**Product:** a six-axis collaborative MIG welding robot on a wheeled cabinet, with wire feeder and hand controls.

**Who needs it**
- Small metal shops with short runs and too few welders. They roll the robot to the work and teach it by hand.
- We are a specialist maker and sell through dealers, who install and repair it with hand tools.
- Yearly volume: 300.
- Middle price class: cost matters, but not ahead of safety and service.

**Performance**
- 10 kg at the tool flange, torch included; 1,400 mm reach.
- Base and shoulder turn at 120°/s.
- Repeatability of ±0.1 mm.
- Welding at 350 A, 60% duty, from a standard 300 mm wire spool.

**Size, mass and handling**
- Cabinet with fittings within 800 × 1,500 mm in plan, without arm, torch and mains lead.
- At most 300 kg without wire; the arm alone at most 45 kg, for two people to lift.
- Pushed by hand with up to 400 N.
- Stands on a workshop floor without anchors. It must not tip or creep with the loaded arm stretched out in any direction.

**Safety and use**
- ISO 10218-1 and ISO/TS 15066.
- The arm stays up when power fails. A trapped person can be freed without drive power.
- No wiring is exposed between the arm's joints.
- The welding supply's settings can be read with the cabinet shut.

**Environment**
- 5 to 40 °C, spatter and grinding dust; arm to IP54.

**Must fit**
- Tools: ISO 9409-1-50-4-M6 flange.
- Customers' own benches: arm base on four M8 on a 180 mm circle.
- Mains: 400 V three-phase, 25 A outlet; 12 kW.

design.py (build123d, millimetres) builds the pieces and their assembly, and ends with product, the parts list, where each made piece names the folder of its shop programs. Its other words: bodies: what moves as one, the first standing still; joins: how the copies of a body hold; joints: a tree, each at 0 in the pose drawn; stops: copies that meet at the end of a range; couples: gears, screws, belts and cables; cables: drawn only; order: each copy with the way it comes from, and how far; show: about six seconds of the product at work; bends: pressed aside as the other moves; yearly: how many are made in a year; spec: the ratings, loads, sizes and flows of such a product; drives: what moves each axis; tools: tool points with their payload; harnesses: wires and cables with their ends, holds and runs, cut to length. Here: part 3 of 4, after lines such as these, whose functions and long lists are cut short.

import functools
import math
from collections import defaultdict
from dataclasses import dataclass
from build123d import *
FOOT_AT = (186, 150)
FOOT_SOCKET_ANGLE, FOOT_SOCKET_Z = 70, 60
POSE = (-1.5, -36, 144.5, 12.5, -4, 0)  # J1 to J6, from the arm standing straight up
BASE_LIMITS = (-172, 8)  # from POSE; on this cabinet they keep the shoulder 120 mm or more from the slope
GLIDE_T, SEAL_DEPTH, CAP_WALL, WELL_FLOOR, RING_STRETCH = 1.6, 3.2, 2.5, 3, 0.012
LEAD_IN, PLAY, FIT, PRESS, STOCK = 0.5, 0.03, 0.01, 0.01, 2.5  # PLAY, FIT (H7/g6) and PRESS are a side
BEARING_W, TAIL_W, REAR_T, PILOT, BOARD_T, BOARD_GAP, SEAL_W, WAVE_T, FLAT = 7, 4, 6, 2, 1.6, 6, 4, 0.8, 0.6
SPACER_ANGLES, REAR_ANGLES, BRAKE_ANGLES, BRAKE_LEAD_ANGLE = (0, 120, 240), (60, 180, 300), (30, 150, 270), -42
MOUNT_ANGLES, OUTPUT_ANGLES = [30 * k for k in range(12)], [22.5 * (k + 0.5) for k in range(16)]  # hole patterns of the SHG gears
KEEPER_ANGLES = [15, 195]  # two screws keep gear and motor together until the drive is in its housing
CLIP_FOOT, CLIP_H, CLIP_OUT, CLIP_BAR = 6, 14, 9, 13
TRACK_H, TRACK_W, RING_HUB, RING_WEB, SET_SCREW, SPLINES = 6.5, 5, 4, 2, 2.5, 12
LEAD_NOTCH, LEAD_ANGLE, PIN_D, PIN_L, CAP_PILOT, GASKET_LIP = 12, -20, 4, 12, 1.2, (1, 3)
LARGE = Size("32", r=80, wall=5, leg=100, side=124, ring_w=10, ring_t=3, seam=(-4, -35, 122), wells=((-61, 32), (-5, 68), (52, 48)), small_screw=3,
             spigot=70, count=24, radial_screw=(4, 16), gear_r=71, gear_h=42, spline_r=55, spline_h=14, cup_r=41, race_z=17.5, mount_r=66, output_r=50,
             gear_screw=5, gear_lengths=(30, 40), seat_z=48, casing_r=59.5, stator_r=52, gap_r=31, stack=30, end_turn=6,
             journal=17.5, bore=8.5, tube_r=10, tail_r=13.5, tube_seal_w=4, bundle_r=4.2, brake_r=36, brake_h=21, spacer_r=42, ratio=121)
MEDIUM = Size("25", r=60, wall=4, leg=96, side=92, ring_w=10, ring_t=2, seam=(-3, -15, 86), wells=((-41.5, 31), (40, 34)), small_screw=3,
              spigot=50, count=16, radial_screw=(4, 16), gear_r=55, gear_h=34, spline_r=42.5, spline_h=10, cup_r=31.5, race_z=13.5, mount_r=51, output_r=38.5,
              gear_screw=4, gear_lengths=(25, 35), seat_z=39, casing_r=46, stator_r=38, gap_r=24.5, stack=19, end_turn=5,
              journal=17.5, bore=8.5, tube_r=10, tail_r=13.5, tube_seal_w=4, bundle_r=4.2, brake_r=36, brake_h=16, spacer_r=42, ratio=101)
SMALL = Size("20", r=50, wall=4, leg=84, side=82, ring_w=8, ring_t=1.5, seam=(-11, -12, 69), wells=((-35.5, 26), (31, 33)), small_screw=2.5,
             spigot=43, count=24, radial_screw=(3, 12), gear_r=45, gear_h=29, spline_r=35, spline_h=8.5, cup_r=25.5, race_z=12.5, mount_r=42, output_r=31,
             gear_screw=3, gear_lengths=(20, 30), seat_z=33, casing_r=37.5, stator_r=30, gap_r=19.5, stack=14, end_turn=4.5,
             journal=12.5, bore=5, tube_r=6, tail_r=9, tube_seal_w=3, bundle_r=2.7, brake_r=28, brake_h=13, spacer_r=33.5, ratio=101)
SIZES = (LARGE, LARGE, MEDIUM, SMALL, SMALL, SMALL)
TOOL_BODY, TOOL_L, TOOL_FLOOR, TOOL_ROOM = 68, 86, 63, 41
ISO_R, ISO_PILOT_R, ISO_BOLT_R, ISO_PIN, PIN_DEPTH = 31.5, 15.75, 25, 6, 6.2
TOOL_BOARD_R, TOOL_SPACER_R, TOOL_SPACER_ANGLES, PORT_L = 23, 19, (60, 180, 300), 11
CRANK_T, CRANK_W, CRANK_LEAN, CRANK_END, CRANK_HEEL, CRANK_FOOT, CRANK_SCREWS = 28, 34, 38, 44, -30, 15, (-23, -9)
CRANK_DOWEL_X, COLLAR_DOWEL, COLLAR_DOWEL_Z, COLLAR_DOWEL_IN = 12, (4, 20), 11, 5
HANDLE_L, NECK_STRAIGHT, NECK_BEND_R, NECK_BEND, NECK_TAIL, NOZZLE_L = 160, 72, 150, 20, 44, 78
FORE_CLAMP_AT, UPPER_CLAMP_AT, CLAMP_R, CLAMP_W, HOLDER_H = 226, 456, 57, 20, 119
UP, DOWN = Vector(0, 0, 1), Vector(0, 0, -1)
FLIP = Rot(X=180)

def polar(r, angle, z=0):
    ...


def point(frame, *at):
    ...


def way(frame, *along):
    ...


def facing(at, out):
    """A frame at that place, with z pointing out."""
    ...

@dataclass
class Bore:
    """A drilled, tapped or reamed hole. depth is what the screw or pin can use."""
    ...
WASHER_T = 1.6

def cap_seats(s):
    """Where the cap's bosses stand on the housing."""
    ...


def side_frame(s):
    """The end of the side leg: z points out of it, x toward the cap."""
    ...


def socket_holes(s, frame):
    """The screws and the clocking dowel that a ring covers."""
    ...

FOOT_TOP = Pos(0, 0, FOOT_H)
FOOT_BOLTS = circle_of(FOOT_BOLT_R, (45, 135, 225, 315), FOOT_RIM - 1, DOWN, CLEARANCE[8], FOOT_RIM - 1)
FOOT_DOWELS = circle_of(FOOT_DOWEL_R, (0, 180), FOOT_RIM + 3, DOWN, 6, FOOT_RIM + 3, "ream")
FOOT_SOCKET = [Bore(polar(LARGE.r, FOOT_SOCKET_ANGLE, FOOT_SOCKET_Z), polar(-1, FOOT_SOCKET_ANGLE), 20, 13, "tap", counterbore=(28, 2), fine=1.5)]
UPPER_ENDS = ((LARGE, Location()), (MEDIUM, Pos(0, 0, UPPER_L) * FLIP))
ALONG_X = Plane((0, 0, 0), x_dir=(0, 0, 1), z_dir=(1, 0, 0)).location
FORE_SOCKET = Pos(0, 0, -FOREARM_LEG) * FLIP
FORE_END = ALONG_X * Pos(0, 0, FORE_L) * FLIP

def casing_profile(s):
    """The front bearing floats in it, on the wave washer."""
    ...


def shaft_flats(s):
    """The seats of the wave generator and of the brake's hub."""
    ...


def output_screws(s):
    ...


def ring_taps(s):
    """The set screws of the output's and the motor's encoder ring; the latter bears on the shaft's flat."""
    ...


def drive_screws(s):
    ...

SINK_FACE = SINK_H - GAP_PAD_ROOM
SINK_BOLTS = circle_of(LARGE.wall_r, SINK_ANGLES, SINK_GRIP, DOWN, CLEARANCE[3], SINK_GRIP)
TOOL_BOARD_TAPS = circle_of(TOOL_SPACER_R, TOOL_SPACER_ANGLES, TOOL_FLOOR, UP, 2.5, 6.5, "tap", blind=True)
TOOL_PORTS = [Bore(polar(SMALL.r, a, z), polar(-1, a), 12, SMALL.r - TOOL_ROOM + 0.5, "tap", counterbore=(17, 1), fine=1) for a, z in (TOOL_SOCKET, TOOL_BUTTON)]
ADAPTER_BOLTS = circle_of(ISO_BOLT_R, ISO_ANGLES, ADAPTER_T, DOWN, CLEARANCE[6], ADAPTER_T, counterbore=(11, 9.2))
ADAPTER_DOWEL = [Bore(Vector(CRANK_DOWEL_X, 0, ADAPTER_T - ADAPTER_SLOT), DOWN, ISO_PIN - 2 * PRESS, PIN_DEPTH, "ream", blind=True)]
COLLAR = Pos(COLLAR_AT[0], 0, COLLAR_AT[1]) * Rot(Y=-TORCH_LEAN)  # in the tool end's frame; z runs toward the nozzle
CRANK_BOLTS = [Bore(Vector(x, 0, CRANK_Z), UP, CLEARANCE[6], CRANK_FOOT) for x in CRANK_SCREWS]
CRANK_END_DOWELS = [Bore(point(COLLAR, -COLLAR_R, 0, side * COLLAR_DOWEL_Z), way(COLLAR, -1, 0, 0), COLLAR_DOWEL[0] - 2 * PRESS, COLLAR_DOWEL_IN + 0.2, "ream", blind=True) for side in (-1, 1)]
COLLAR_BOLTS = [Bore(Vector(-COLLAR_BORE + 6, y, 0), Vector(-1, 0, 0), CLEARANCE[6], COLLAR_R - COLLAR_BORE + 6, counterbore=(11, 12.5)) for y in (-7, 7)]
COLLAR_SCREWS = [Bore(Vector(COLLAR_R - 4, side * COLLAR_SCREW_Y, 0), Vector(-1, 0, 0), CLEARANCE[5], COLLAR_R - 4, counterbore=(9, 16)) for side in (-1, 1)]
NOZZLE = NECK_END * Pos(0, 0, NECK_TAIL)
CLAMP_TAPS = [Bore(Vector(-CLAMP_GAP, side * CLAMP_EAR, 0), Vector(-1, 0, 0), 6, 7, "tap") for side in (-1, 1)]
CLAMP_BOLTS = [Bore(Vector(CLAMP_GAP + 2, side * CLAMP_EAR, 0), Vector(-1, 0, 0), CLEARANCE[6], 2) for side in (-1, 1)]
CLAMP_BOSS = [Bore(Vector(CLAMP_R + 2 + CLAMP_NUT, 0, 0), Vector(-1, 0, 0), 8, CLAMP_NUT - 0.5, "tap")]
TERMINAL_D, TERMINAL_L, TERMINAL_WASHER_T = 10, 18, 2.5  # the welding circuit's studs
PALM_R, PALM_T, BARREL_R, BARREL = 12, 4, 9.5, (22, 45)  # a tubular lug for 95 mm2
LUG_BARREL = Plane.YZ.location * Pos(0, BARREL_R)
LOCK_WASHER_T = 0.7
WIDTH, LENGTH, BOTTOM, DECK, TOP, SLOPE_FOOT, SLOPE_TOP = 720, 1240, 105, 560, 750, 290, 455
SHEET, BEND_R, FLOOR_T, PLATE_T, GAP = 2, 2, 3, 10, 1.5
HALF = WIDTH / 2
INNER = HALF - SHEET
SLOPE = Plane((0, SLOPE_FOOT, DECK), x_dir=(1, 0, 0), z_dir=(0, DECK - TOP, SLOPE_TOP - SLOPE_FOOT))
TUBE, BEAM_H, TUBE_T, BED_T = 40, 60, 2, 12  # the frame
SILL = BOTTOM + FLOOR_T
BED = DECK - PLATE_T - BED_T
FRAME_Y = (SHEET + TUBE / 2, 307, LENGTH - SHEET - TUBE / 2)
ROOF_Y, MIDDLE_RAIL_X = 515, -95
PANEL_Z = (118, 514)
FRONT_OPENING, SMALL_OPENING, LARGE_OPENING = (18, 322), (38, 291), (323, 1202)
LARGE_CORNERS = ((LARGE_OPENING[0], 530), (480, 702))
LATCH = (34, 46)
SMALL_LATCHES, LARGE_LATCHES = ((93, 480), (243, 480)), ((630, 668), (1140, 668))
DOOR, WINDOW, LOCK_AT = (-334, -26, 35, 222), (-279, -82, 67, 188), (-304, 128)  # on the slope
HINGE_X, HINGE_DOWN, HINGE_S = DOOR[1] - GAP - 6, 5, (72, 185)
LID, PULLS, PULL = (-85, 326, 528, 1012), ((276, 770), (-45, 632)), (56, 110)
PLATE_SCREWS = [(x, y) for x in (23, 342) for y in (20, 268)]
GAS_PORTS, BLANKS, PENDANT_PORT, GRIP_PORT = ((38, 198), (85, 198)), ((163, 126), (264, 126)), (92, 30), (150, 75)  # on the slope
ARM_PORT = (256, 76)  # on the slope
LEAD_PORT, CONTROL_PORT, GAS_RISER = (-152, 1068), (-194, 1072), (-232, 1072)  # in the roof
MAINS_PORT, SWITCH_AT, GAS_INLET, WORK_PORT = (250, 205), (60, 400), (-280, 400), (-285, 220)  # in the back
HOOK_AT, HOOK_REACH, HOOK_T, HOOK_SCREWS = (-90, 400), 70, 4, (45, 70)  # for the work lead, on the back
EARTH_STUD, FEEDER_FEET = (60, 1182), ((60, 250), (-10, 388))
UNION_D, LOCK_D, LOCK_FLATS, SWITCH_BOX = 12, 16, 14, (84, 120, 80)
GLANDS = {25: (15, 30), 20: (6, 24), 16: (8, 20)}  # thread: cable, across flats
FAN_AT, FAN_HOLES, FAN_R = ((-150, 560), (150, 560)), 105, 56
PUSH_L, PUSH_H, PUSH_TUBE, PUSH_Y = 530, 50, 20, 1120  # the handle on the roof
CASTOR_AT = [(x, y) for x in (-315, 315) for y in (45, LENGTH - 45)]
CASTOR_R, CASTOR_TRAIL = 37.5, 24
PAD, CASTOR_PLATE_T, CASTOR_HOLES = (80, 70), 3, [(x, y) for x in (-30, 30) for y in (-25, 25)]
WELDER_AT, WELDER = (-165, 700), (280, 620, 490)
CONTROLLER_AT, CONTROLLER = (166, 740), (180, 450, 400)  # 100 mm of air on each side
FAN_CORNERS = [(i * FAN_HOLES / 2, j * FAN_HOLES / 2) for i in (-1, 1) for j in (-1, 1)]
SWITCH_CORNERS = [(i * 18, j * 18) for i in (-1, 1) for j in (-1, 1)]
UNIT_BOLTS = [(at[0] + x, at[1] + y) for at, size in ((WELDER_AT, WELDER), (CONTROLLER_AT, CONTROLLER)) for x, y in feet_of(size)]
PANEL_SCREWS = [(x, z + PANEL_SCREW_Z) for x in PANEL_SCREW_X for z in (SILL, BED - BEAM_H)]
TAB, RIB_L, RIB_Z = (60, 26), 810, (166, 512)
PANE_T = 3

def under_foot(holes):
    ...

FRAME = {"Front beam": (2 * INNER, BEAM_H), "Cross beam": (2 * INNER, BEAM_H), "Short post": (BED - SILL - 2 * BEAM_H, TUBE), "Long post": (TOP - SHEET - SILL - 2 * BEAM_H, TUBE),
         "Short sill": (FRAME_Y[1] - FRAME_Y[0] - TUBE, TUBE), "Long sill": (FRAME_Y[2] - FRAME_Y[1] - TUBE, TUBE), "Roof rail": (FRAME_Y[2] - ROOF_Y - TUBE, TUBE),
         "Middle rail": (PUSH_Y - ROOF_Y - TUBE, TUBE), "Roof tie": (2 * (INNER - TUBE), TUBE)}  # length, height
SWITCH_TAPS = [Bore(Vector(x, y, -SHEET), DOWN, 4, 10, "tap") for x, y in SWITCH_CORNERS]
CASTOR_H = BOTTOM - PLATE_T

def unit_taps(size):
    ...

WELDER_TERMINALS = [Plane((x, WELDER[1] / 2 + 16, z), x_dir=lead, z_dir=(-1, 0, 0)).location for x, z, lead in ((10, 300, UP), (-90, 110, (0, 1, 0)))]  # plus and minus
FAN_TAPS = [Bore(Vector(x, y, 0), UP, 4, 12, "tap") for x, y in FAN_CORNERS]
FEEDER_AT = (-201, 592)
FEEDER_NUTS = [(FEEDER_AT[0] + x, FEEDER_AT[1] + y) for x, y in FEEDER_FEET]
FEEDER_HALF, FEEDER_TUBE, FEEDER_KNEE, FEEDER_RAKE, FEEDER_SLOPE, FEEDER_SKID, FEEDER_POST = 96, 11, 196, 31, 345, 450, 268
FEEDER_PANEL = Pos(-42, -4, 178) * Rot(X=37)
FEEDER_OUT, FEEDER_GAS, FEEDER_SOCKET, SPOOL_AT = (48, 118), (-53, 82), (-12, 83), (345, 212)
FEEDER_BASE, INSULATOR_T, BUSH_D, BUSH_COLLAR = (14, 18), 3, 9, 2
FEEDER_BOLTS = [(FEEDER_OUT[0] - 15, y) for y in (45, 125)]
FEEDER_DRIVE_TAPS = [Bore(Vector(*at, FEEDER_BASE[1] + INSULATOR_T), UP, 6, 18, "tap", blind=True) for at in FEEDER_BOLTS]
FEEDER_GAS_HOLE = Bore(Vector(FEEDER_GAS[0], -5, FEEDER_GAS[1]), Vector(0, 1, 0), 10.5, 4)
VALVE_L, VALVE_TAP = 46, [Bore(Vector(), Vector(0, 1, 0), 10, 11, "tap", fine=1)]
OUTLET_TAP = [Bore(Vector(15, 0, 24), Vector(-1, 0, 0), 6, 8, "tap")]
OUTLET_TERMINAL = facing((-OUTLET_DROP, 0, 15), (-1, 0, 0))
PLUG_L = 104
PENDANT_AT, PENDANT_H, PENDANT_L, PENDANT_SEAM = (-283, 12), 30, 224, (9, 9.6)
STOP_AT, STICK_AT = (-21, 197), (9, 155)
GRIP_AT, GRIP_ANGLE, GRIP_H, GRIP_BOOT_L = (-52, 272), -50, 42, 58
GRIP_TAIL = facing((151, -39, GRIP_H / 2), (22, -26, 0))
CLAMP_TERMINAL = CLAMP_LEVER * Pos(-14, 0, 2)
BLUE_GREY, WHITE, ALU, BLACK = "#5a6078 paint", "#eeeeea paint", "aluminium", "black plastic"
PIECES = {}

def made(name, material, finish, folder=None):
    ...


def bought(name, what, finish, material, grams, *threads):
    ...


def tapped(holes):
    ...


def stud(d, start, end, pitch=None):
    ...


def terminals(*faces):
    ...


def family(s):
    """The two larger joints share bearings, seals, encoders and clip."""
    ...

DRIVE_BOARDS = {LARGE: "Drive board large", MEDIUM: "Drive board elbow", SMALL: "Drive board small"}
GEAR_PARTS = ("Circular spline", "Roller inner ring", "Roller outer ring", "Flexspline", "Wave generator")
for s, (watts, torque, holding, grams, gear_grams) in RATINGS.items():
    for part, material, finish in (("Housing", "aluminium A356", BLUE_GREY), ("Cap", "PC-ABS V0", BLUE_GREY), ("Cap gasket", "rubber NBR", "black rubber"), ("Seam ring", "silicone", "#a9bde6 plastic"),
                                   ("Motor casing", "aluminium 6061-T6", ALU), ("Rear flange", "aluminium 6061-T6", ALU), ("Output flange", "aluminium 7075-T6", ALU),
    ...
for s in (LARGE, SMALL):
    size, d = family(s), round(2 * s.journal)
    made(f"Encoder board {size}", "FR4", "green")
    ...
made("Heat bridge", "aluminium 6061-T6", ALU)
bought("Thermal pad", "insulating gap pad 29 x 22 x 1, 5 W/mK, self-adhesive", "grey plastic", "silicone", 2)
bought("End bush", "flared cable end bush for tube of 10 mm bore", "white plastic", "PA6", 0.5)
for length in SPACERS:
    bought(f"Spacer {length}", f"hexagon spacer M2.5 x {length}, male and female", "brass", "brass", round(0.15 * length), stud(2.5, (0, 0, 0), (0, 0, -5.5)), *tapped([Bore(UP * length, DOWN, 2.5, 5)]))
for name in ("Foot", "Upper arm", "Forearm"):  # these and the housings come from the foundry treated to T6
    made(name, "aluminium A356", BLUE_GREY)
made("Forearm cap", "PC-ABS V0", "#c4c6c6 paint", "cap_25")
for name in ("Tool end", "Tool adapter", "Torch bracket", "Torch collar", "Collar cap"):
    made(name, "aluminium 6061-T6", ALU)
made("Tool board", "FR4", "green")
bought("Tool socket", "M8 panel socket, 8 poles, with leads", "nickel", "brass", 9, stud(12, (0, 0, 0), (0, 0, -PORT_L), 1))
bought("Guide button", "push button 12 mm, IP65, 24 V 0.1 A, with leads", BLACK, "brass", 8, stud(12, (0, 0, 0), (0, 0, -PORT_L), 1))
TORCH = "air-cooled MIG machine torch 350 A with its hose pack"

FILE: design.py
for name, finish, material, mass in (("Torch handle", BLACK, "PA6", 330), ("Torch sleeve", "grey plastic", "PA6", 110), ("Torch neck", BLACK, "copper", 230), ("Gas nozzle", "#b98a66 paint", "copper", 60),
                                     ("Contact tip", "copper", "copper", 12), ("Torch guard", "blackened steel", "spring steel", 110)):
    bought(name, TORCH, finish, material, mass)
bought("Torch plug", "MIG torch feeder plug with guard", BLACK, "PA6", 260)
bought("Plug guard", "MIG torch feeder plug with guard", "blackened steel", "spring steel", 170)
PIECES["Plug guard"]["flexible"] = True
bought("Clamp top", "rubber-lined pipe clamp 108, upper half with M8 boss", "zinc steel", "steel", 85, *tapped(CLAMP_BOSS))
bought("Clamp bottom", "rubber-lined pipe clamp 108, lower half", "zinc steel", "steel", 75, *tapped(CLAMP_TAPS))
bought("Clamp liner", "pipe clamp lining profile 26 wide", "black rubber", "rubber EPDM", 20)
HOLDER = "swivel hose holder 30 mm with captive M8 bolt"
bought("Hose holder", HOLDER, BLACK, "PA6", 95)
bought("Holder bolt", HOLDER, "zinc steel", "steel", 15, stud(8, (0, 0, -9), (0, 0, -20)))
bought("Pull dowel", f"pull dowel DIN 7979 D {PIN_D} x {PIN_L}, with M2.5 extraction thread", "steel", "hardened steel", 1)

SET_SCREWS = {"Output encoder ring": 3, "Motor encoder ring": 6}
for length in SET_SCREWS.values():
    PIECES[f"Set screw M{SET_SCREW}x{length}"] = {"bought": f"ISO4026 M{SET_SCREW}x{length}", "finish": "blackened steel"}
PIECES["Washer"] = {"bought": "ISO7089 M8", "finish": "zinc steel"}
PIECES.update({f"Dowel {size}": {"bought": f"ISO2338 {size}"} for size in ("6x20", "6x12", "4x20")})

for name in ("Side wall", "Front skin", "Top skin", "Back skin", "Floor", "Front panel", "Small side panel", "Large side panel", "Tab", "Door", "Lid"):
    made(name, "steel DC01", WHITE)
for name in ("Arm plate", "Bed plate", "Castor pad", "Handle bar", "Handle post", "Panel rib", *FRAME):
    made(name, "mild steel S235", WHITE)
made("Window pane", "PC", "#26262b plastic")  # bonded with elastic glue
bought("Rivet nut", "flush rivet nut M6", "zinc steel", "steel", 3, *tapped([Bore(Vector(), DOWN, 6, 13)]))
bought("Panel latch", "snap-in flush slam latch 34 x 46", BLACK, "PA6", 14)
bought("Flush pull", "snap-in flush pull 56 x 110", "#3a3a3c plastic", "ABS", 35)
for name in ("Hinge fixed leaf", "Hinge door leaf"):
    bought(name, "concealed weld-on pin hinge 30", WHITE, "mild steel S235", 12)
LOCK = "quarter-turn cam lock for a 16 x 14 hole"
bought("Lock body", LOCK, "chrome", "zinc", 18, stud(LOCK_D, (0, 0, 0), (0, 0, -12), 1))
bought("Lock cam", LOCK, "chrome", "zinc", 18)
bought("Lock nut", "panel nut M16 x 1", "zinc steel", "steel", 4, *tapped([Bore(Vector(), UP, LOCK_D, 4, fine=1)]))
bought("Gas port", "bulkhead union M12 x 1 with tails for hose of 5 mm bore", "nickel", "brass", 22, stud(UNION_D, (0, 0, 0), (0, 0, -9), 1))
bought("Union nut", "panel nut M12 x 1", "nickel", "brass", 4, *tapped([Bore(Vector(), UP, UNION_D, 5, fine=1)]))
bought("Blanking plug", "blanking plug 12", BLACK, "PA6", 1)
bought("Grommet", "split grommet for a 30 mm hole", "black rubber", "rubber EPDM", 5)
for thread in GLANDS:
    bought(f"Cable gland M{thread}", f"cable gland M{thread} x 1.5", BLACK, "PA6", thread - 9, stud(thread, (0, 0, 0), (0, 0, -9), 1.5))
    bought(f"Gland nut M{thread}", f"lock nut M{thread} x 1.5", BLACK, "PA6", 3, *tapped([Bore(Vector(), UP, thread, 6, fine=1.5)]))
for name, standard in (("Floor stud", "STUD M6x16"), ("Clinch nut", "CLINCH M6"), ("Stud nut", "ISO4032 M6")):
    PIECES[name] = {"bought": standard, "finish": "zinc steel"}
bought("Lock washer", "serrated lock washer DIN 6798 A 6.4", "zinc steel", "spring steel", 0.4)
bought("Lead hook", "screw-on cable hook, 70 reach, 40 wide", "zinc steel", "steel", 230)
SWITCH = "enclosed main switch 400 V 40 A, four poles, with glands and earth terminals"
bought("Main switch", SWITCH, "grey plastic", "PC V0", 380, *tapped(SWITCH_TAPS))
bought("Switch knob", SWITCH, "#d02030 plastic", "PC V0", 25)
bought("Tie mount", "bond-on cable tie mount", "white plastic", "PA6", 0.4)
CASTOR = "total-lock swivel castor 75, polyurethane tread, 150 kg, plate 77 x 67"
bought("Castor fork", CASTOR, "zinc steel", "steel", 460)
bought("Castor wheel", CASTOR, "black rubber", "TPU", 150)
bought("Welding supply", "inverter MIG welding supply 350 A at 60%, 400 V three-phase, with breaker, thermal cut-out, fused 230 V outlet and CAN port", "#8c2a2a paint", "steel", 38000, *tapped(unit_taps(WELDER)),
       *terminals(*WELDER_TERMINALS))
bought("Controller", "robot controller 230 V with breaker, 48 V 2000 W supply with 32 A breaker, braking shunt, safety relay with two stop inputs and an enabling input, teach key, contactors, "
       f"keyed rescue battery and safety-rated axis limits, the base's set to {BASE_LIMITS[0]} and +{BASE_LIMITS[1]} degrees", "grey paint", "steel", 16000, *tapped(unit_taps(CONTROLLER)))
bought("Fan", "fan 120 x 25, 24 V 4 W", BLACK, "PBT-GF30", 160, *tapped(FAN_TAPS))
for name, finish, material, mass in (("Feeder frame", "#b02c34 paint", "steel", 5600), ("Feeder panel", BLACK, "ABS", 350), ("Current knob", BLACK, "ABS", 15), ("Voltage knob", BLACK, "ABS", 15),
                                     ("Feeder socket", "nickel", "brass", 50), ("Spool hub", BLACK, "PA6", 350), ("Inching button", "white plastic", "ABS", 3)):
    bought(name, "open MIG feeder frame with control box and braked spool hub", finish, material, mass)
for name, finish, material, mass, threads in (("Feeder drive", ALU, "aluminium", 1100, tapped(FEEDER_DRIVE_TAPS)), ("Feeder motor", "black paint", "steel", 3000, []), ("Feeder lever", BLACK, "PA6", 50, []),
                                              ("Feeder outlet", "brass", "brass", 220, tapped(OUTLET_TAP) + terminals(OUTLET_TERMINAL))):
    bought(name, "two-roll MIG feed unit, 24 V 80 W", finish, material, mass, *threads)
made("Feeder insulator", "PC", BLACK)
bought("Insulating bush", "insulating shoulder washer for M6 in a 9 mm hole", BLACK, "PA6-GF30", 1)
bought("Feeder gas nipple", "hose nipple M10 x 1 for hose of 5 mm bore", "brass", "brass", 30, stud(10, (0, 0, 0), (0, 0, -14), 1))
bought("Gas valve", "solenoid gas valve 24 V 6 W, shut without current, with a tail for hose of 5 mm bore", BLACK, "brass", 130, *tapped(VALVE_TAP))
for name, finish, mass in (("Pendant case", BLACK, 420), ("Pendant keypad", "#9a9ea8 plastic", 20), ("Joystick", "black rubber", 70), ("Stop collar", "#e0b030 plastic", 10), ("Stop button", "#d02030 plastic", 20)):
    bought(name, "joystick pendant 24 V with two-channel emergency stop", finish, "ABS", mass)
for name, finish, material, mass in (("Teach grip", "#6c7078 plastic", "ABS", 420), ("Grip pad", "black rubber", "TPE", 15), ("Grip button", "#d02030 plastic", "ABS", 5), ("Grip boot", "black rubber", "TPE", 10)):
    bought(name, "hand-held teaching grip 24 V with two-channel three-position enabling switch and two-channel stop button", finish, material, mass)
bought("Work clamp", "welding work clamp 400 A with M10 terminal", "blackened steel", "steel", 400, *terminals(CLAMP_TERMINAL))
bought("Cable lug", "tinned tubular cable lug 95 mm2 for M10", "nickel", "copper", 55)
bought("Lug sleeve", "insulating sleeve for a 95 mm2 lug", "#b8484c plastic", "rubber EPDM", 15)
PIECES["Terminal nut"] = {"bought": "ISO4032 M10", "finish": "zinc steel"}
bought("Terminal washer", "conical spring washer DIN 6796 10", "zinc steel", "spring steel", 6)


# ================================================================ Where each copy stands, what holds it, and when it goes in

PLACES, BODIES, JOINS, ORDER = defaultdict(list), defaultdict(list, station=[]), [], []
# The gears' screws are class 12.9; all screws and nuts take thread locker, and the arm's sockets thread sealant
SCREWS = {"ISO4762": "Cap screw", "ISO10642": "Countersunk screw", "ISO7380": "Button screw"}


def place(name, frame, body="station"):
    PLACES[name].append(frame)
    BODIES[body].append(copy := f"{name}-{len(PLACES[name])}")
    return copy


def put(steps, copies, side=None, travel=60, **more):
    steps.append({"put": [copies] if isinstance(copies, str) else list(copies), **({"from": side, "travel": travel} if side is not None else {}), **more})
    return copies


def put_group(steps, name, group, side=None, travel=60, **more):
    steps.append({"group": name, "steps": group})
    put(steps, "@" + name, side, travel, **more)


def join(how, copy, *others):
    JOINS.extend([copy, other, how] for other in others)


def screw_in(steps, standard, d, length, frames, body="station", **path):
    name = f"{SCREWS[standard]} M{d}x{length}"
    PIECES[name] = {"bought": f"{standard} M{d}x{length}", "finish": "zinc steel" if d == 8 else "blackened steel"}
    by_way = defaultdict(list)
    for frame in frames:
        by_way[tuple(round(v, 5) for v in way(frame, UP))].append(place(name, frame, body))
    for side, copies in by_way.items():
        put(steps, copies, None if path else side, length + 50, **path)


# ---- Frames of the joints: OUT on the output's side, MOTOR on the housing's; z points toward the cap
def socket_of(s):
    return Pos(0, 0, s.leg) * side_frame(s)


BASE = Pos(*FOOT_AT, DECK)
OUT1 = BASE * FOOT_TOP
MOTOR1 = OUT1 * Rot(Z=POSE[0])
OUT2 = MOTOR1 * socket_of(LARGE)
MOTOR2 = OUT2 * Rot(Z=POSE[1])
UPPER = MOTOR2 * socket_of(LARGE)
MOTOR3 = UPPER * UPPER_ENDS[1][1] * socket_of(MEDIUM).inverse()
OUT3 = MOTOR3 * Rot(Z=POSE[2] - 180)
FORE = OUT3 * FORE_SOCKET.inverse()
MOTOR4 = FORE * FORE_END * socket_of(SMALL).inverse()
OUT4 = MOTOR4 * Rot(Z=-POSE[3])
MOTOR5 = OUT4 * socket_of(SMALL).inverse()
OUT5 = MOTOR5 * Rot(Z=90 + POSE[4])
MOTOR6 = OUT5 * socket_of(SMALL).inverse()
OUT6 = MOTOR6 * Rot(Z=180 + POSE[5])
TOOL = OUT6 * FLIP
TORCH_AT = TOOL * COLLAR
MOTORS, OUTS = (MOTOR1, MOTOR2, MOTOR3, MOTOR4, MOTOR5, MOTOR6), (OUT1, OUT2, OUT3, OUT4, OUT5, OUT6)
AXES = ("base", "shoulder", "elbow", "wrist 1", "wrist 2", "wrist 3")
LINKS = ("station", "turret", "upper arm", "forearm", "wrist link 1", "wrist link 2", "tool")
HOUSED_IN, TURNS = [LINKS[k] for k in (1, 2, 2, 3, 4, 5)], [LINKS[k] for k in (0, 1, 3, 4, 5, 6)]
SENSE = (1, 1, 1, -1, 1, 1)
X, Y = Vector(1, 0, 0), Vector(0, 1, 0)


def weld_cabinet():
    floor = put(ORDER, place("Floor", Pos(0, 0, BOTTOM)))

    def weld(name, frame, side, *onto):
        join("weld", copy := put(ORDER, place(name, frame), side), *onto)
        return copy

    def beam(y, z, *onto):
        return weld("Front beam" if y == FRAME_Y[0] else "Cross beam", Pos(-INNER, y, z + BEAM_H / 2), UP, *onto)

    edge = INNER - TUBE / 2
    for at in CASTOR_AT:
        weld("Castor pad", Pos(*at, CASTOR_H), DOWN, floor)
    sills = [beam(y, SILL, floor) for y in FRAME_Y]
    for k, name in enumerate(("Short sill", "Long sill")):
        for side in (-1, 1):
            weld(name, Pos(side * (edge - 10), FRAME_Y[k] + TUBE / 2, SILL + TUBE / 2) * Rot(Z=90), UP, floor, *sills[k:k + 2])
    heads = []
    for y, sill, name, xs in zip(FRAME_Y, sills, ("Short post", "Short post", "Long post"), ((-edge, 0, edge), (-edge, 0, edge), (-edge, edge))):
        posts = [weld(name, Pos(x, y, SILL + BEAM_H) * Rot(Y=-90), UP, sill) for x in xs]
        heads.append(beam(y, SILL + BEAM_H + FRAME[name][0], *posts))
    long_posts = posts
    bed = weld("Bed plate", Pos(0, 0, BED), UP, *heads[:2])
    rails = [weld("Roof rail", Pos(x, ROOF_Y + TUBE / 2, TOP - SHEET - TUBE / 2) * Rot(Z=90), UP, heads[2]) for x in (-edge, edge)]
    roof_beam = beam(ROOF_Y, TOP - SHEET - BEAM_H, *rails)
    tie = weld("Roof tie", Pos(TUBE - INNER, PUSH_Y, TOP - SHEET - TUBE / 2), UP, *rails)
    middle = weld("Middle rail", Pos(MIDDLE_RAIL_X, ROOF_Y + TUBE / 2, TOP - SHEET - TUBE / 2) * Rot(Z=90), UP, roof_beam, tie)
    walls = [weld("Side wall", Plane.YZ.offset(x).location, X * side, *sills, *heads, roof_beam) for x, side in ((-HALF, -1), (INNER, 1))]
    front = weld("Front skin", Location(), -Y, *walls, sills[0], heads[0])
    back = weld("Back skin", Plane.XZ.offset(-LENGTH).location, Y, *walls, floor)
    steps = []  # the door is hung in the top skin before that goes on
    top = put(steps, place("Top skin", Location()))
    seats = [on_slope(x, along, -2 * SHEET) for x in (DOOR[0] + 20, -200, -95) for along in (DOOR[3] + 5, DOOR[2] - 5)] + [Pos(x, LID[3], TOP - 2 * SHEET) for x in (LID[0] + 140, LID[1] - 140)]
    tabs = [put(steps, place("Tab", frame), way(frame, DOWN)) for frame in seats]
    join("weld", top, *tabs, *walls, front, back, tie)
    put(steps, place("Door", on_slope(0, 0, -SHEET), "door"), SLOPE.z_dir)
    for along in HINGE_S:
        pin = on_slope(HINGE_X, along, -HINGE_DOWN)
        leaves = put(steps, [place("Hinge door leaf", pin, "door"), place("Hinge fixed leaf", pin)], -SLOPE.z_dir)
        join("weld", leaves[0], "Door-1")
        join("weld", leaves[1], top)
    put_group(ORDER, "top", steps, UP)
    posts = [weld("Handle post", Plane((side * (PUSH_L - PUSH_TUBE) / 2, PUSH_Y, TOP), x_dir=UP, z_dir=Y * side).location, UP, top) for side in (-1, 1)]
    weld("Handle bar", Pos(-PUSH_L / 2, PUSH_Y, TOP + PUSH_H - PUSH_TUBE / 2) * Rot(X=90), UP, *posts)
    low, middle_z, high = SILL + TAB[1] + 0.5 + TAB[0] / 2, RIB_Z[1] - 15, LARGE_CORNERS[1][1] - 8
    for wall, side in zip(walls, (-1, 1)):  # stops for the side panels; the low ones also keep the panels' own tabs down
        behind = Plane.YZ.offset(side * (INNER - SHEET / 2) - SHEET / 2).location
        for y, z in ((165, PANEL_Z[1]), (570, high), (885, high)):
            join("weld", put(ORDER, place("Tab", behind * Pos(y, z)), path=[DOWN * 40, X * side * 60]), wall)
        for k, free, z, onto in ((0, 1, low, sills[0]), (1, -1, low, sills[1]), (1, 1, low, sills[1]), (2, -1, low, sills[2]), (1, 1, middle_z, heads[1]), (2, -1, middle_z, long_posts[side > 0])):
            weld("Tab", behind * Pos(FRAME_Y[k] + free * (TUBE + TAB[1]) / 2 + 0.5 * (onto in long_posts), z) * Rot(Z=90), X * side, onto)
    return back, top, (sills[0], heads[0]), [roof_beam, rails[1], middle, *tabs[-2:]]


def on_slope(x, s, out=0):
    return SLOPE.location * Pos(x, s, out)


BACK_SKIN, TOP_SKIN, FRONT_BEAMS, LID_SEATS = weld_cabinet()
WHEELS = []
for k, (x, y) in enumerate(CASTOR_AT):
    fork = Pos(x, y, CASTOR_H) * Rot(Z=0 if y < LENGTH / 2 else 180)
    WHEELS.append(axle := point(fork, 0, CASTOR_TRAIL, CASTOR_R - CASTOR_H))
    put(ORDER, [place("Castor fork", fork), place("Castor wheel", facing(axle, X), f"wheel {k + 1}")], DOWN, 15)
    screw_in(ORDER, "ISO4762", 8, 12, [facing((x + i, y + j, CASTOR_H - CASTOR_PLATE_T), DOWN) for i, j in CASTOR_HOLES])
for side in (-1, 1):
    for k, (x, z) in enumerate(PANEL_SCREWS):
        join("crimp", put(ORDER, place("Rivet nut", facing((side * x, SHEET, z), -Y)), -Y, 20), FRONT_BEAMS[k % 2])
join("glue", put(ORDER, place("Window pane", on_slope(0, 0, -SHEET - PANE_T), "door"), path=[SLOPE.z_dir * -250, X * -500]), "Door-1")
put(ORDER, place("Lock body", on_slope(*LOCK_AT), "door"), SLOPE.z_dir, 25)
put(ORDER, place("Lock nut", on_slope(*LOCK_AT, -SHEET) * FLIP, "door"), path=[SLOPE.z_dir * -250, X * -500])
put(ORDER, place("Lock cam", on_slope(*LOCK_AT), "lock"), path=[SLOPE.z_dir * -250, X * -500])
for name, frames in (("Blanking plug", [on_slope(*at) for at in BLANKS]), ("Grommet", [on_slope(*ARM_PORT)])):
    for frame in frames:
        join("snap", put(ORDER, place(name, frame), way(frame, UP), 25), TOP_SKIN)


def on_back(x, z):
    return Plane((x, LENGTH, z), x_dir=-X, z_dir=Y).location


def from_inside(name, frame):
    """A piece whose z points into the cabinet comes in by the open side."""
    return put(ORDER, place(name, frame), path=[way(frame, 0, 0, 130), X * math.copysign(500, frame.position.X)])


MAINS, SWITCH_ON, LEAD_GLAND, CONTROL_GLAND = on_back(*MAINS_PORT), on_back(*SWITCH_AT), Pos(*LEAD_PORT, TOP), Pos(*CONTROL_PORT, TOP)
UNIONS = [on_back(*GAS_INLET), Pos(*GAS_RISER, TOP), *[on_slope(*at) for at in GAS_PORTS]]
for name, nut, frames in (("Gas port", "Union nut", UNIONS), ("Cable gland M25", "Gland nut M25", (MAINS, LEAD_GLAND, on_back(*WORK_PORT))),
                          ("Cable gland M20", "Gland nut M20", (on_slope(*PENDANT_PORT), on_slope(*GRIP_PORT))), ("Cable gland M16", "Gland nut M16", [CONTROL_GLAND])):
    for frame in frames:
        put(ORDER, place(name, frame), way(frame, UP), 25)
        from_inside(nut, frame * Pos(0, 0, -SHEET) * FLIP)
for at in FEEDER_NUTS:
    join("press", from_inside("Clinch nut", Pos(*at, TOP - SHEET) * FLIP), TOP_SKIN)
HOOK = on_back(*HOOK_AT)
for y in HOOK_SCREWS:
    join("press", from_inside("Clinch nut", HOOK * Pos(0, y, -SHEET) * FLIP), BACK_SKIN)
put(ORDER, place("Lead hook", HOOK), Y)
screw_in(ORDER, "ISO7380", 6, 12, [HOOK * Pos(0, y, HOOK_T) for y in HOOK_SCREWS])
join("press", put(ORDER, place("Floor stud", Pos(*EARTH_STUD, BOTTOM)), DOWN, 20), "Floor-1")
FAN_MOUNT = on_back(-40, 475) * Pos(0, 0, -SHEET) * FLIP
join("glue", from_inside("Tie mount", FAN_MOUNT), BACK_SKIN)
put(ORDER, place("Main switch", SWITCH_ON), path=[Y * -130, X * 500])
screw_in(ORDER, "ISO7380", 4, 10, [SWITCH_ON * Pos(*at) for at in SWITCH_CORNERS])
put(ORDER, place("Switch knob", SWITCH_ON, "main switch"), Y, 30)
for x, z in FAN_AT:
    put(ORDER, place("Fan", Pos(x, LENGTH - SHEET, z) * Rot(X=90)), path=[Y * -130, X * math.copysign(500, x)])
    screw_in(ORDER, "ISO7380", 4, 10, [facing((x + i, LENGTH, z + j), Y) for i, j in FAN_CORNERS])
put(ORDER, place("Welding supply", Pos(*WELDER_AT, SILL)), path=[(0, 0, 50), (-400, 0, 0)])
put(ORDER, place("Controller", Pos(*CONTROLLER_AT, SILL)), path=[(0, 0, 50), (400, 0, 0)])
screw_in(ORDER, "ISO4762", 8, 16, [facing((x, y, BOTTOM), DOWN) for x, y in UNIT_BOLTS])
LUG_T = 0.8
EARTH_LUG = Pos(*EARTH_STUD, SILL + LOCK_WASHER_T)
from_inside("Lock washer", Pos(*EARTH_STUD, SILL))
from_inside("Stud nut", EARTH_LUG * Pos(0, 0, LUG_T))

# ---- Arm plate and foot
put(ORDER, place("Arm plate", Pos(0, 0, DECK - PLATE_T)), UP, 15)
screw_in(ORDER, "ISO4762", 10, 20, [Pos(x, y, DECK) for x, y in PLATE_SCREWS])
for at in under_foot(FOOT_DOWELS):
    join("press", put(ORDER, place("Dowel 6x20", Pos(*at, DECK - PLATE_T)), UP, 15), "Arm plate-1")
bought("Base socket", "M23 panel socket, 4 poles 28 A, 4 signal poles and earth to its shell, thread M20", "nickel", "brass", 60, stud(20, (0, 0, 0), (0, 0, -9), 1.5))
BASE_SOCKET = BASE * FOOT_SOCKET[0].seat
ARM = []  # the arm is built on a fixture and lifted onto the cabinet
put(ARM, place("Foot", BASE))
FOOT_MOUNT = BASE * Rot(Z=FOOT_SOCKET_ANGLE - 70) * Plane((LARGE.r - 7.1, 0, 50), x_dir=Y, z_dir=-X).location
join("glue", put(ARM, place("Tie mount", FOOT_MOUNT), path=[way(FOOT_MOUNT, 0, 0, 40), UP * 80]), "Foot-1")
put(ARM, place("Base socket", BASE_SOCKET), way(BASE_SOCKET, UP), 15)


def build_joint(k):
    """Builds the drive of axis k on the bench and screws it into its housing. Gives the steps and the copies by part."""
    s, motor, out, axis = SIZES[k], MOTORS[k], OUTS[k], AXES[k]
    fixed, turned, spinning, parts = HOUSED_IN[k], TURNS[k], f"{axis} rotor", {}
    rear, front, far = way(motor, UP), way(motor, DOWN), s.top_z + 20
    about = motor * Rot(Z=180)  # turns the set screws to the low side of the cap's opening

    def part(name, body, z=0, frame=None):
        full = DRIVE_BOARDS[s] if name == "Drive board" else next(n for n in (f"{name} {s.name}", f"{name} {family(s)}") if n in PIECES)
        parts[name] = place(full, (frame or {turned: out, spinning: about}.get(body, motor)) * Pos(0, 0, z), body)
        return parts[name]

    def screws(steps, d, length, r, angles, z, flip=Location()):
        screw_in(steps, "ISO4762", d, length, [motor * Pos(polar(r, a, z)) * flip for a in angles], fixed)

    def bearing(z):
        return [part("Bearing inner ring", spinning, z), part("Bearing outer ring", fixed, z)]

    rotor, output, drive, steps = [], [], [], []
    shaft = put(rotor, part("Motor shaft", spinning))
    casing = put(drive, part("Motor casing", fixed))
    join("glue", put(rotor, part("Rotor", spinning), rear, far), shaft)
    join("press", put(rotor, [part("Tail bearing outer ring", spinning, s.shaft_z - TAIL_W), part("Tail bearing inner ring", turned, s.shaft_z - TAIL_W)], rear)[0], shaft)
    join("press", put(rotor, part("Tube seal", spinning, shaft_flats(s)[0][0]), front), shaft)
    join("press", put(rotor, bearing(s.seat_z - BEARING_W), front)[0], shaft)
    put(drive, part("Wave washer", fixed, s.seat_z - BEARING_W - WAVE_T), rear, far)
    join("glue", put(drive, part("Stator", fixed), rear), casing)
    put_group(drive, f"{axis} rotor", rotor, rear, far)
    put(drive, part("Rear flange", fixed), rear)
    screws(drive, 3, 12, s.wall_r, REAR_ANGLES, s.brake_z)
    join("press", put(drive, bearing(s.rear_bearing_z), rear)[0], shaft)
    join("press", put(drive, [part("Brake hub", spinning), part("Brake disc", spinning), part("Brake", fixed)], rear)[0], shaft)
    screws(drive, s.small_screw, 30 if s is LARGE else 20, s.brake_r - 3.5, BRAKE_ANGLES, s.brake_z + s.brake_h)
    join("press", put(drive, part("Shaft seal", fixed, casing_profile(s)[0][1]), front), casing)
    put(drive, [part(name, body) for name, body in zip(GEAR_PARTS, (turned, turned, fixed, fixed, spinning))], front)
    join("press", parts["Wave generator"], shaft)
    screws(drive, s.gear_screw, s.gear_lengths[0], s.mount_r, KEEPER_ANGLES, s.race_z, FLIP)
    put(steps, part("Housing", fixed, s.leg))
    put_group(steps, f"{axis} drive", drive, front, far)
    screws(steps, s.gear_screw, s.gear_lengths[1], s.mount_r, MOUNT_ANGLES, s.race_z, FLIP)
    put(output, part("Output flange", turned))
    join("press", put(output, part("Output tube", turned), rear), parts["Output flange"])
    if s is SMALL:
        join("press", put(output, place("End bush", out * Pos(0, 0, -s.socket), turned), front), parts["Output tube"])
    put_group(steps, f"{axis} output", output, front, far)
    screw_in(steps, "ISO4762", s.gear_screw, s.gear_lengths[0], [out * h.seat for h in output_screws(s)], turned)
    for name, body, (tap,), seat in zip(("Motor encoder ring", "Output encoder ring"), (spinning, turned), ring_taps(s)[::-1], (s.hub_r - FLAT, s.tube_r - FIT)):
        put(steps, part(name, body, s.encoder_z, about), rear, s.r)
        put(steps, place(f"Set screw M{SET_SCREW}x{SET_SCREWS[name]}", about * facing((seat + SET_SCREWS[name], 0, s.encoder_z + tap.at.Z), X), body), way(about, X), s.r)
    for name, z0, z1 in (("Encoder board", s.brake_z, s.reader_z), ("Drive board", s.reader_z + BOARD_T, s.board_z)):
        put(steps, [place(f"Spacer {round(z1 - z0)}", motor * Pos(polar(s.spacer_r, a, z0)), fixed) for a in SPACER_ANGLES], rear, s.r)
        if s is LARGE and name == "Drive board":
            flange = motor * Pos(0, 0, s.brake_z)
            bridge = put(steps, place("Heat bridge", flange, fixed), rear, s.r)
            screw_in(steps, "ISO4762", 3, 30, [flange * h.seat for h in SINK_BOLTS], fixed)
            join("glue", put(steps, place("Thermal pad", flange * Pos(0, 0, SINK_FACE), fixed), rear), bridge)
        put(steps, part(name, fixed, z1), rear, s.r)
    put(steps, part("Cable clip", fixed, s.top_z), rear)
    screws(steps, 2.5, 12, s.spacer_r, SPACER_ANGLES[:1], s.top_z + CLIP_FOOT)
    screw_in(steps, "ISO4762", 2.5, 6, [motor * Pos(h.at + UP * s.top_z) for h in drive_screws(s)[1:]], fixed)
    put(steps, part("O-ring", fixed, (GLIDE_T + SEAL_DEPTH) / 2), front, 20)
    put(steps, part("Glide ring", fixed), front, 20)
    return steps, parts


SEAMS, JOINT_PARTS = [], []


def close_seam(s, frame, body, spigot):
    """Pins and screws a socket to the spigot in it. To open the seam, a screw draws the dowel out."""
    bolts, (pin,) = socket_holes(s, frame)
    join("press", put(ARM, place("Pull dowel", facing(pin.at + pin.along * 0.2, pin.along), body), -pin.along, 15), spigot)
    screw_in(ARM, "ISO10642", *s.radial_screw, [h.seat for h in bolts], body)
    SEAMS.append((s, frame, body))


def mount_joint(k, socket, body, spigot=None):
    steps, parts = build_joint(k)
    JOINT_PARTS.append(parts)
    put_group(ARM, f"{AXES[k]} joint", steps, way(socket, DOWN if spigot else UP), 30)
    close_seam(SIZES[k], socket, body, spigot or parts["Output flange"])
    return parts["Output flange"]


mount_joint(0, OUT1, "station")
mount_joint(1, OUT2, "turret")
close_seam(LARGE, UPPER, "upper arm", put(ARM, place("Upper arm", UPPER, "upper arm"), way(UPPER, UP), 30))
flange = mount_joint(2, UPPER * UPPER_ENDS[1][1], "upper arm", "Upper arm-1")
put(ARM, place("Forearm", FORE, "forearm"), way(OUT3, DOWN), 30)
close_seam(MEDIUM, OUT3, "forearm", flange)
flange = mount_joint(3, FORE * FORE_END, "forearm", "Forearm-1")
flange = mount_joint(4, OUT4, "wrist link 1", flange)
flange = mount_joint(5, OUT5, "wrist link 2", flange)

# ---- Tool end
TOOL_BOARD = TOOL * Pos(0, 0, TOOL_FLOOR - BOARD_GAP) * FLIP
tool_steps = []
put(tool_steps, place("Tool end", TOOL, "tool"))
put(tool_steps, [place(f"Spacer {BOARD_GAP}", TOOL * h.seat, "tool") for h in TOOL_BOARD_TAPS], way(TOOL, DOWN), 70)
TOOL_MOUNT = TOOL * Rot(Z=200) * Plane((TOOL_ROOM - 0.2, 0, 34), x_dir=Y, z_dir=-X).location
join("glue", put(tool_steps, place("Tie mount", TOOL_MOUNT, "tool"), path=[way(TOOL_MOUNT, 0, 0, 15), way(TOOL, 0, 0, -60)]), "Tool end-1")
put(tool_steps, place("Tool board", TOOL_BOARD, "tool"), way(TOOL, DOWN), 70)
screw_in(tool_steps, "ISO4762", 2.5, 6, [TOOL_BOARD * Pos(polar(TOOL_SPACER_R, a, BOARD_T)) for a in TOOL_SPACER_ANGLES], "tool")
for name, port in zip(("Tool socket", "Guide button"), TOOL_PORTS):
    put(tool_steps, place(name, TOOL * port.seat, "tool"), way(TOOL, -port.along), 15)
put_group(ARM, "tool end", tool_steps, way(TOOL, UP), 30)
close_seam(SMALL, OUT6, "tool", flange)

# ---- Rings, gaskets and caps
for s, frame, body in SEAMS:  # a ring is stretched over its link, and drops into its step
    put(ARM, place(f"Seam ring {s.name}", frame, body), in_place="opened")
for s, frame, body, name in [*[(s, m * Pos(0, 0, s.leg), b, f"Cap {s.name}") for s, m, b in zip(SIZES, MOTORS, HOUSED_IN)], (MEDIUM, FORE, "forearm", "Forearm cap")]:
    cap_steps = []
    cap = put(cap_steps, place(name, frame, body))
    join("glue", put(cap_steps, place(f"Cap gasket {s.name}", frame, body), way(frame, DOWN), s.r), cap)
    put_group(ARM, cap, cap_steps, way(frame, UP), s.r)
    screw_in(ARM, "ISO4762", s.small_screw, 10, [frame * Pos(p + UP * WELL_FLOOR) for p in cap_seats(s)], body)

put_group(ORDER, "arm", ARM, UP)
for h in FOOT_BOLTS:
    way_out = [UP * 45, X * math.copysign(150, h.at.X), Y * -300]
    put(ORDER, place("Washer", BASE * h.seat), path=way_out)
    screw_in(ORDER, "ISO4762", 8, 25, [BASE * h.seat * Pos(0, 0, WASHER_T)], path=way_out)

# ---- Bracket and torch
ADAPTER = TOOL * Pos(0, 0, TOOL_L)
put(ORDER, place("Dowel 6x12", ADAPTER * Pos(0, ISO_BOLT_R, -6), "tool"), way(TOOL, UP), 15)
put(ORDER, place("Tool adapter", ADAPTER, "tool"), way(TOOL, UP), 20)

screw_in(ORDER, "ISO4762", 6, 16, [ADAPTER * h.seat for h in ADAPTER_BOLTS], "tool")
join("press", put(ORDER, place("Dowel 6x12", ADAPTER * Pos(ADAPTER_DOWEL[0].at + DOWN * 6), "tool"), way(TOOL, UP), 15), "Tool adapter-1")
put(ORDER, place("Torch bracket", TOOL, "tool"), way(TOOL, UP), 20)  # with the torch, it comes off by its two screws and goes back on slot and dowel
screw_in(ORDER, "ISO4762", 6, 25, [TOOL * Pos(h.at + UP * CRANK_FOOT) for h in CRANK_BOLTS], "tool")
for h in CRANK_END_DOWELS:
    join("press", put(ORDER, place("Dowel 4x20", TOOL * h.seat * Pos(0, 0, -COLLAR_DOWEL_IN), "tool"), way(TORCH_AT, X), 10), "Torch bracket-1")
put(ORDER, place("Torch collar", TORCH_AT, "tool"), way(TORCH_AT, X), 20)
screw_in(ORDER, "ISO4762", 6, 16, [TORCH_AT * h.seat for h in COLLAR_BOLTS], "tool")
TORCH_GUARD, TORCH_GUARD_SIZE = TORCH_AT * Pos(0, 0, -HANDLE_L) * FLIP * Rot(Z=-120), (117, 290)  # length, radius of its bend
put(ORDER, [*[place(name, TORCH_AT, "tool") for name in ("Torch sleeve", "Torch handle", "Torch neck")], *[place(name, TORCH_AT * NOZZLE, "tool") for name in ("Gas nozzle", "Contact tip")],
            place("Torch guard", TORCH_GUARD, "tool")], way(TORCH_AT, X), 50)
put(ORDER, place("Collar cap", TORCH_AT, "tool"), way(TORCH_AT, X), 40)
screw_in(ORDER, "ISO4762", 5, 20, [TORCH_AT * h.seat for h in COLLAR_SCREWS], "tool")
join("clamp", "Torch sleeve-1", "Torch collar-1", "Collar cap-1")

# ---- Hose holders; x points from the arm to the hose
UPPER_HOLDER, FORE_HOLDER = UPPER * Pos(0, 0, UPPER_CLAMP_AT) * Rot(Z=90), FORE * ALONG_X * Pos(0, 0, FORE_CLAMP_AT) * Rot(Z=-90)
for frame, body, link in ((UPPER_HOLDER, "upper arm", "Upper arm-1"), (FORE_HOLDER, "forearm", "Forearm-1")):
    for name, half in (("Clamp bottom", frame * Rot(Z=180)), ("Clamp top", frame)):
        liner = put(ORDER, place("Clamp liner", half, body), way(half, X))
        join("glue", put(ORDER, place(name, frame, body), way(half, X)), liner)
        join("clamp", liner, link)
    screw_in(ORDER, "ISO4762", 6, 20, [frame * h.seat for h in CLAMP_BOLTS], body)
    put(ORDER, [place("Hose holder", frame, body), place("Holder bolt", frame * CLAMP_BOSS[0].seat * Pos(0, 0, 9), body)], way(frame, X), 15)
PIECES["Cap screw M6x20"]["finish"] = "zinc steel"

# ---- Feeder, pendant and what lies beside them
FEEDER_ON = Pos(*FEEDER_AT, TOP)
OUTLET = FEEDER_ON * Plane((FEEDER_OUT[0], 30, FEEDER_OUT[1]), x_dir=UP, z_dir=-Y).location
PLUG, VALVE = OUTLET * Pos(0, 0, 36), FEEDER_ON * Pos(FEEDER_GAS[0], -1, FEEDER_GAS[1])
PLUG_GUARD, PLUG_GUARD_SIZE = PLUG * Pos(0, 0, PLUG_L) * Rot(Z=-138), (189, 165)
feeder_steps = []
put(feeder_steps, [place("Feeder frame", FEEDER_ON), place("Feeder panel", FEEDER_ON * FEEDER_PANEL),
                   *[place(name, FEEDER_ON * FEEDER_PANEL * Pos(x, y, 10)) for name, x, y in (("Voltage knob", 0, 36), ("Current knob", -4, 100), ("Inching button", 24, 70))],
                   place("Feeder socket", FEEDER_ON * facing((FEEDER_SOCKET[0], -5, FEEDER_SOCKET[1]), -Y)), place("Spool hub", FEEDER_ON * facing((28 - FEEDER_HALF, *SPOOL_AT), X))])
put(feeder_steps, place("Gas valve", VALVE), path=[Y * 25, X * -150])
put(feeder_steps, place("Feeder gas nipple", FEEDER_ON * FEEDER_GAS_HOLE.seat), -Y, 20)
put(feeder_steps, place("Feeder insulator", FEEDER_ON * Pos(0, 0, FEEDER_BASE[1])), path=[UP * 15, X * 250])
put(feeder_steps, [place("Feeder drive", FEEDER_ON), place("Feeder motor", FEEDER_ON), place("Feeder lever", FEEDER_ON * Pos(FEEDER_OUT[0] + 13, 73, FEEDER_OUT[1] + 26)), place("Feeder outlet", OUTLET)],
    path=[(0, 22, 6), X * 250])
put(feeder_steps, [place("Insulating bush", FEEDER_ON * Pos(*at, FEEDER_BASE[0])) for at in FEEDER_BOLTS], DOWN, 20)
screw_in(feeder_steps, "ISO4762", 6, 25, [FEEDER_ON * facing((*at, FEEDER_BASE[0] - BUSH_COLLAR), DOWN) for at in FEEDER_BOLTS])
put_group(ORDER, "feeder", feeder_steps, UP)
screw_in(ORDER, "ISO4762", 6, 25, [FEEDER_ON * Pos(x, y, 18) for x, y in FEEDER_FEET])
put(ORDER, [place("Torch plug", PLUG), place("Plug guard", PLUG_GUARD)], -Y, 30)
screw_in(ORDER, "ISO4762", 6, 12, [OUTLET * OUTLET_TAP[0].seat * Pos(0, 0, 5)])  # its tip locks the plug
PIECES["Cap screw M6x12"]["finish"] = "zinc steel"
PENDANT = Pos(*PENDANT_AT, DECK)
PENDANT_FACE = PENDANT * Pos(0, 0, PENDANT_H)
put(ORDER, [place("Pendant case", PENDANT), place("Pendant keypad", PENDANT_FACE), place("Joystick", PENDANT_FACE * Pos(*STICK_AT)),
            *[place(name, PENDANT_FACE * Pos(*STOP_AT)) for name in ("Stop collar", "Stop button")]], UP)
GRIP = Pos(*GRIP_AT, DECK) * Rot(Z=GRIP_ANGLE)
put(ORDER, [place("Teach grip", GRIP), place("Grip pad", GRIP), place("Grip button", GRIP * facing((0, 0, GRIP_H / 2), -X)), place("Grip boot", GRIP * GRIP_TAIL)], UP, 30)
WORK_CLAMP = Pos(-335, 1228, TOP) * Rot(Z=-72)
put(ORDER, place("Work clamp", WORK_CLAMP), UP)
join("rests", "Pendant case-1", "Front skin-1")
join("rests", "Teach grip-1", "Front skin-1", "Arm plate-1")
join("rests", "Work clamp-1", TOP_SKIN)

# ---- The four lugs of the welding circuit. 20 N m on a nut clamps its lug with 10 kN: about 0.02 mOhm, or 2.5 W at 350 A
WELDER_PLUS, WELDER_MINUS = (Pos(*WELDER_AT, SILL) * face for face in WELDER_TERMINALS)
FEEDER_PLUS, CLAMP_MINUS = Plane((OUTLET * OUTLET_TERMINAL).position, x_dir=polar(1, 70), z_dir=DOWN).location, WORK_CLAMP * CLAMP_TERMINAL
for face, way_out in ((WELDER_PLUS, [X * -300]), (WELDER_MINUS, [X * -300]), (FEEDER_PLUS, [X * 15, Y * 30, X * 200]), (CLAMP_MINUS, [UP * 60])):
    for name, z in (("Cable lug", 0), ("Terminal washer", PALM_T), ("Terminal nut", PALM_T + TERMINAL_WASHER_T)):
        put(ORDER, place(name, face * Pos(0, 0, z)), path=[way(face, 0, 0, TERMINAL_L + 4), *way_out])
join("press", put(ORDER, place("Lug sleeve", CLAMP_MINUS * LUG_BARREL), way(CLAMP_MINUS, X), 25), "Cable lug-4")

# ---- Panels and lid
for side in (-1, 1):
    for name, span, latches in (("Small side panel", SMALL_OPENING, SMALL_LATCHES), ("Large side panel", LARGE_OPENING, LARGE_LATCHES)):
        panel_steps, sheet = [], Plane.YZ.offset(side * (HALF - SHEET / 2) - SHEET / 2).location
        panel = put(panel_steps, place(name, sheet))
        for y in (span[0] + 4.5 + TAB[0] / 2, span[1] - 4.5 - TAB[0] / 2):  # between the cross beams, which centre the panel
            join("weld", put(panel_steps, place("Tab", sheet * Pos(y, SILL + TAB[1] / 2, -side * SHEET)), X * -side), panel)
        for z in RIB_Z if span is LARGE_OPENING else ():
            join("weld", put(panel_steps, place("Panel rib", Pos(side * (INNER - PUSH_TUBE / 2), (sum(span) - RIB_L) / 2, z) * Rot(Z=90)), X * -side), panel)
        put_group(ORDER, panel, panel_steps, Vector(side * 0.5, 0, 0.866), 40, turn={"at": (side * HALF, 0, PANEL_Z[0] + GAP), "axis": Y * side, "angle": 30})
        for y, z in latches:
            latch = place("Panel latch", Plane((side * HALF, y, z), x_dir=Y * side, z_dir=X * side).location)
            join("snap", put(ORDER, latch, X * side, 40, turn={"at": (side * HALF, y, z + LATCH[1] / 2 + 1), "axis": Y * -side, "angle": 90}), panel)
for side in (-1, 1):
    put(ORDER, place("Front panel", Pos(0, SHEET / 2, 0) * Rot(Z=90 - 90 * side) * Plane.XZ.offset(-SHEET / 2).location), -Y)
    screw_in(ORDER, "ISO7380", 6, 12, [facing((side * x, 0, z), -Y) for x, z in PANEL_SCREWS])
join("rests", put(ORDER, place("Lid", Pos(0, 0, TOP - SHEET)), UP), *LID_SEATS)
for at in PULLS:
    join("snap", put(ORDER, place("Flush pull", Pos(*at, TOP)), UP, 25), "Lid-1")

#
# Rails    400 V 3~, 18 A over a duty cycle, from a 25 A outlet: mains lead, main switch, the welding supply's breaker. 230 V 10 A: from its fused outlet to the controller.
#          48 V, 32 A: controller, through its breaker, two contactors and braking shunt, arm cable and base socket, from drive board to drive board. That lifts shoulder and elbow
#          together at their ratings (30 A), and the controller plans every move within it. Where the wires thin, F1 stands before them: 15 A on the elbow's board, 10 A on each wrist's.
#          SAFE, 48 V 1.2 A behind a 2 A fuse: from the safety relay, in wires of its own, to every brake coil and gate driver.
#          24 V 2 A: controller to pendant, teach grip and fans. 24 V 4 A: welding supply to the feeder's control box, and on to motor and gas valve.
#          5 V 0.6 A and 3.3 V: made on each drive board and the tool board. 24 V 0.6 A: made on the tool board for the tool socket.
#          Welding current, 350 A at 60% duty, which heats as 270 A does: plus to the feeder, and on in the torch's hose; minus from the work clamp.
# Earth    From the main switch to both units in their cables, to the cabinet at a stud of its own, and to the arm by the base socket's shell.
#          Door, lid and panels carry nothing electric, and only sheathed mains cables pass them.
# Joints   Motor: bridge Q1 to Q6, J5, motor leads. Brake: Q7, J6, brake leads. Both encoders: J7, encoder link. Set points: CAN, J3 and J4.
# Stop     The stop buttons of pendant and teach grip have two contacts each, on cores of their own to the controller's safety relay, which drops SAFE, the 48 V contactors and the welding supply's enable.
#          The grip's enabling bar has two more, closed only in its middle position: with the controller's key at teach, letting go or squeezing it drops the same relay.
#          Without SAFE no bridge can switch and the brakes fall shut, whatever the processors do or the motors feed back.
# Brakes   Q7 lifts a brake with the full 48 V, then chops that to half: 2 W under the cap.
# Rescue   The controller's key switch puts its battery on SAFE alone. SW1, under a joint's cap, then frees that brake while it is held.

SOCKETS_AT = {"large": {"J1": (6, 18), "J2": (12, 29), "J3": (-18, 16), "J4": (31, 12), "J5": (28, -17), "J6": (38, -11)},
              "small": {"J1": (5, 18), "J2": (19, 10), "J3": (-6, 26), "J4": (19, 22), "J5": (22, -10), "J6": (19, -22)}}
CONTACTS = {LARGE: {"J1": 4, "J2": 4, "J5": 2}, MEDIUM: {"J1": 2, "J2": 4, "J5": 1}, SMALL: {"J1": 1, "J2": 2, "J5": 1}}  # of 10 A, for each pole or phase
SIGNAL_NETS = ["CANH", "CANL", "SAFE", "SAFE"]
LINK_ANGLE = 24
ENCODER_NETS = ["+5V", "GND", "SCK", "MISO", "MOSI", "CS_MOTOR", "CS_OUTPUT"]
TOOL_NETS = ["+24V", "GND", "IN_1", "IN_2", "OUT_1", "OUT_2"]
COLOURS = ["red", "black", "white", "green", "yellow", "blue", "grey", "brown", "pink", "violet", "orange", "light blue"]
STOP_NETS, ENABLE_NETS = ([f"{name}_{contact}" for contact in ("1A", "1B", "2A", "2B")] for name in ("STOP", "ENABLE"))
HARNESSES = []

# Free lengths: motor leads, brake leads and encoder link of each size of joint; the bus from the base socket onward
JOINT_LEADS = {LARGE: (100, 80, 60), MEDIUM: (100, 80, 60), SMALL: (95, 70, 50)}
BUS_TAILS = {LARGE: (35, 75, 39, 55), MEDIUM: (35, 70, 40, 55), SMALL: (35, 60, 41, 55)}  # to J1, J2, J3, J4
BUS_LENGTHS = (370, 425, 665, 705, 380, 380, 440)
BUNDLE_D = {4: 8, 2: 6.2, 1: 5}  # by the wires of a pole


def end_on(copy, by, frame, at, out, row=None, **more):
    return {"on": copy, "by": by, "at": point(frame, at), "out": way(frame, out), **({"row": way(frame, row)} if row is not None else {}), **more}


def points(frame, *places):
    return [point(frame, at) for at in places]


def link(name, after, a, length, via, b, wires=(), cables=(), cover=None, **holds):
    """A harness of one run; via has its points, and each hold's name with the free length after it."""
    run = ["a", length, *via, "b"]
    HARNESSES.append({"name": name, "after": after, "ends": {"a": a, "b": b}, "holds": holds, "runs": [{"via": run, "cover": cover} if cover else run],
                      "wires": [[net, f"a.{p}", f"b.{q}", *rest] for net, p, q, *rest in wires], "cables": [{"from": "a", "to": "b", **cable} for cable in cables]})


def pin_to_pin(nets, size, amps):
    return [(net, k, k, f"{size} {colour}", amps) for k, (net, colour) in enumerate(zip(nets, COLOURS), 1)]


# ---- In each joint
for axis, s, motor, parts in zip(AXES, SIZES, MOTORS, JOINT_PARTS):
    board, after, small, at, twins = parts["Drive board"], parts["Cable clip"], s is SMALL, SOCKETS_AT[family(s)], CONTACTS[s]["J5"]
    notch, edge = motor * Rot(Z=LEAD_ANGLE) * Pos(s.stator_r - 3.5, 0, s.coil_z), s.board_r + 4.5
    via = [(edge + 1, -11, s.brake_z + 11), (edge, -8, s.top_z + 4), ((edge + at["J5"][0]) / 2, at["J5"][1] + 2, s.top_z + 24)]
    link(f"Motor leads, {axis}", parts["Stator"], end_on(parts["Stator"], "lead", notch, (0, 0, 0), (0.5, 0, 0.87), Y, pitch=2), JOINT_LEADS[s][0], points(motor, *via),
         {"board": board, "ref": "J5", "after": after}, pin_to_pin(sorted("UVW" * twins), "AWG20 PTFE" if small else "AWG16 PTFE", {LARGE: 19, MEDIUM: 9, SMALL: 4}[s] / twins))
    via = [polar(s.board_r + 4, -40, s.brake_z + 16), polar(s.board_r + 4, -42 if small else -34, s.top_z), polar(s.board_r - 2, -50 if small else -26, s.top_z + 15)]
    link(f"Brake leads, {axis}", after, end_on(parts["Brake"], "lead", motor * Rot(Z=BRAKE_LEAD_ANGLE), (s.brake_r, 0, s.brake_z + 4), X, Y, pitch=1.5), JOINT_LEADS[s][1], points(motor, *via),
         {"board": board, "ref": "J6"}, pin_to_pin(("SAFE", "BRAKE"), "AWG26 PTFE", 0.17))
    link(f"Encoder link, {axis}", after, {"board": parts["Encoder board"], "ref": "J1"}, JOINT_LEADS[s][2], points(motor, (s.board_r + 11, 0, s.board_z - BOARD_GAP / 2)), {"board": board, "ref": "J7"},
         pin_to_pin(ENCODER_NETS, "AWG30 PTFE", 0.12))
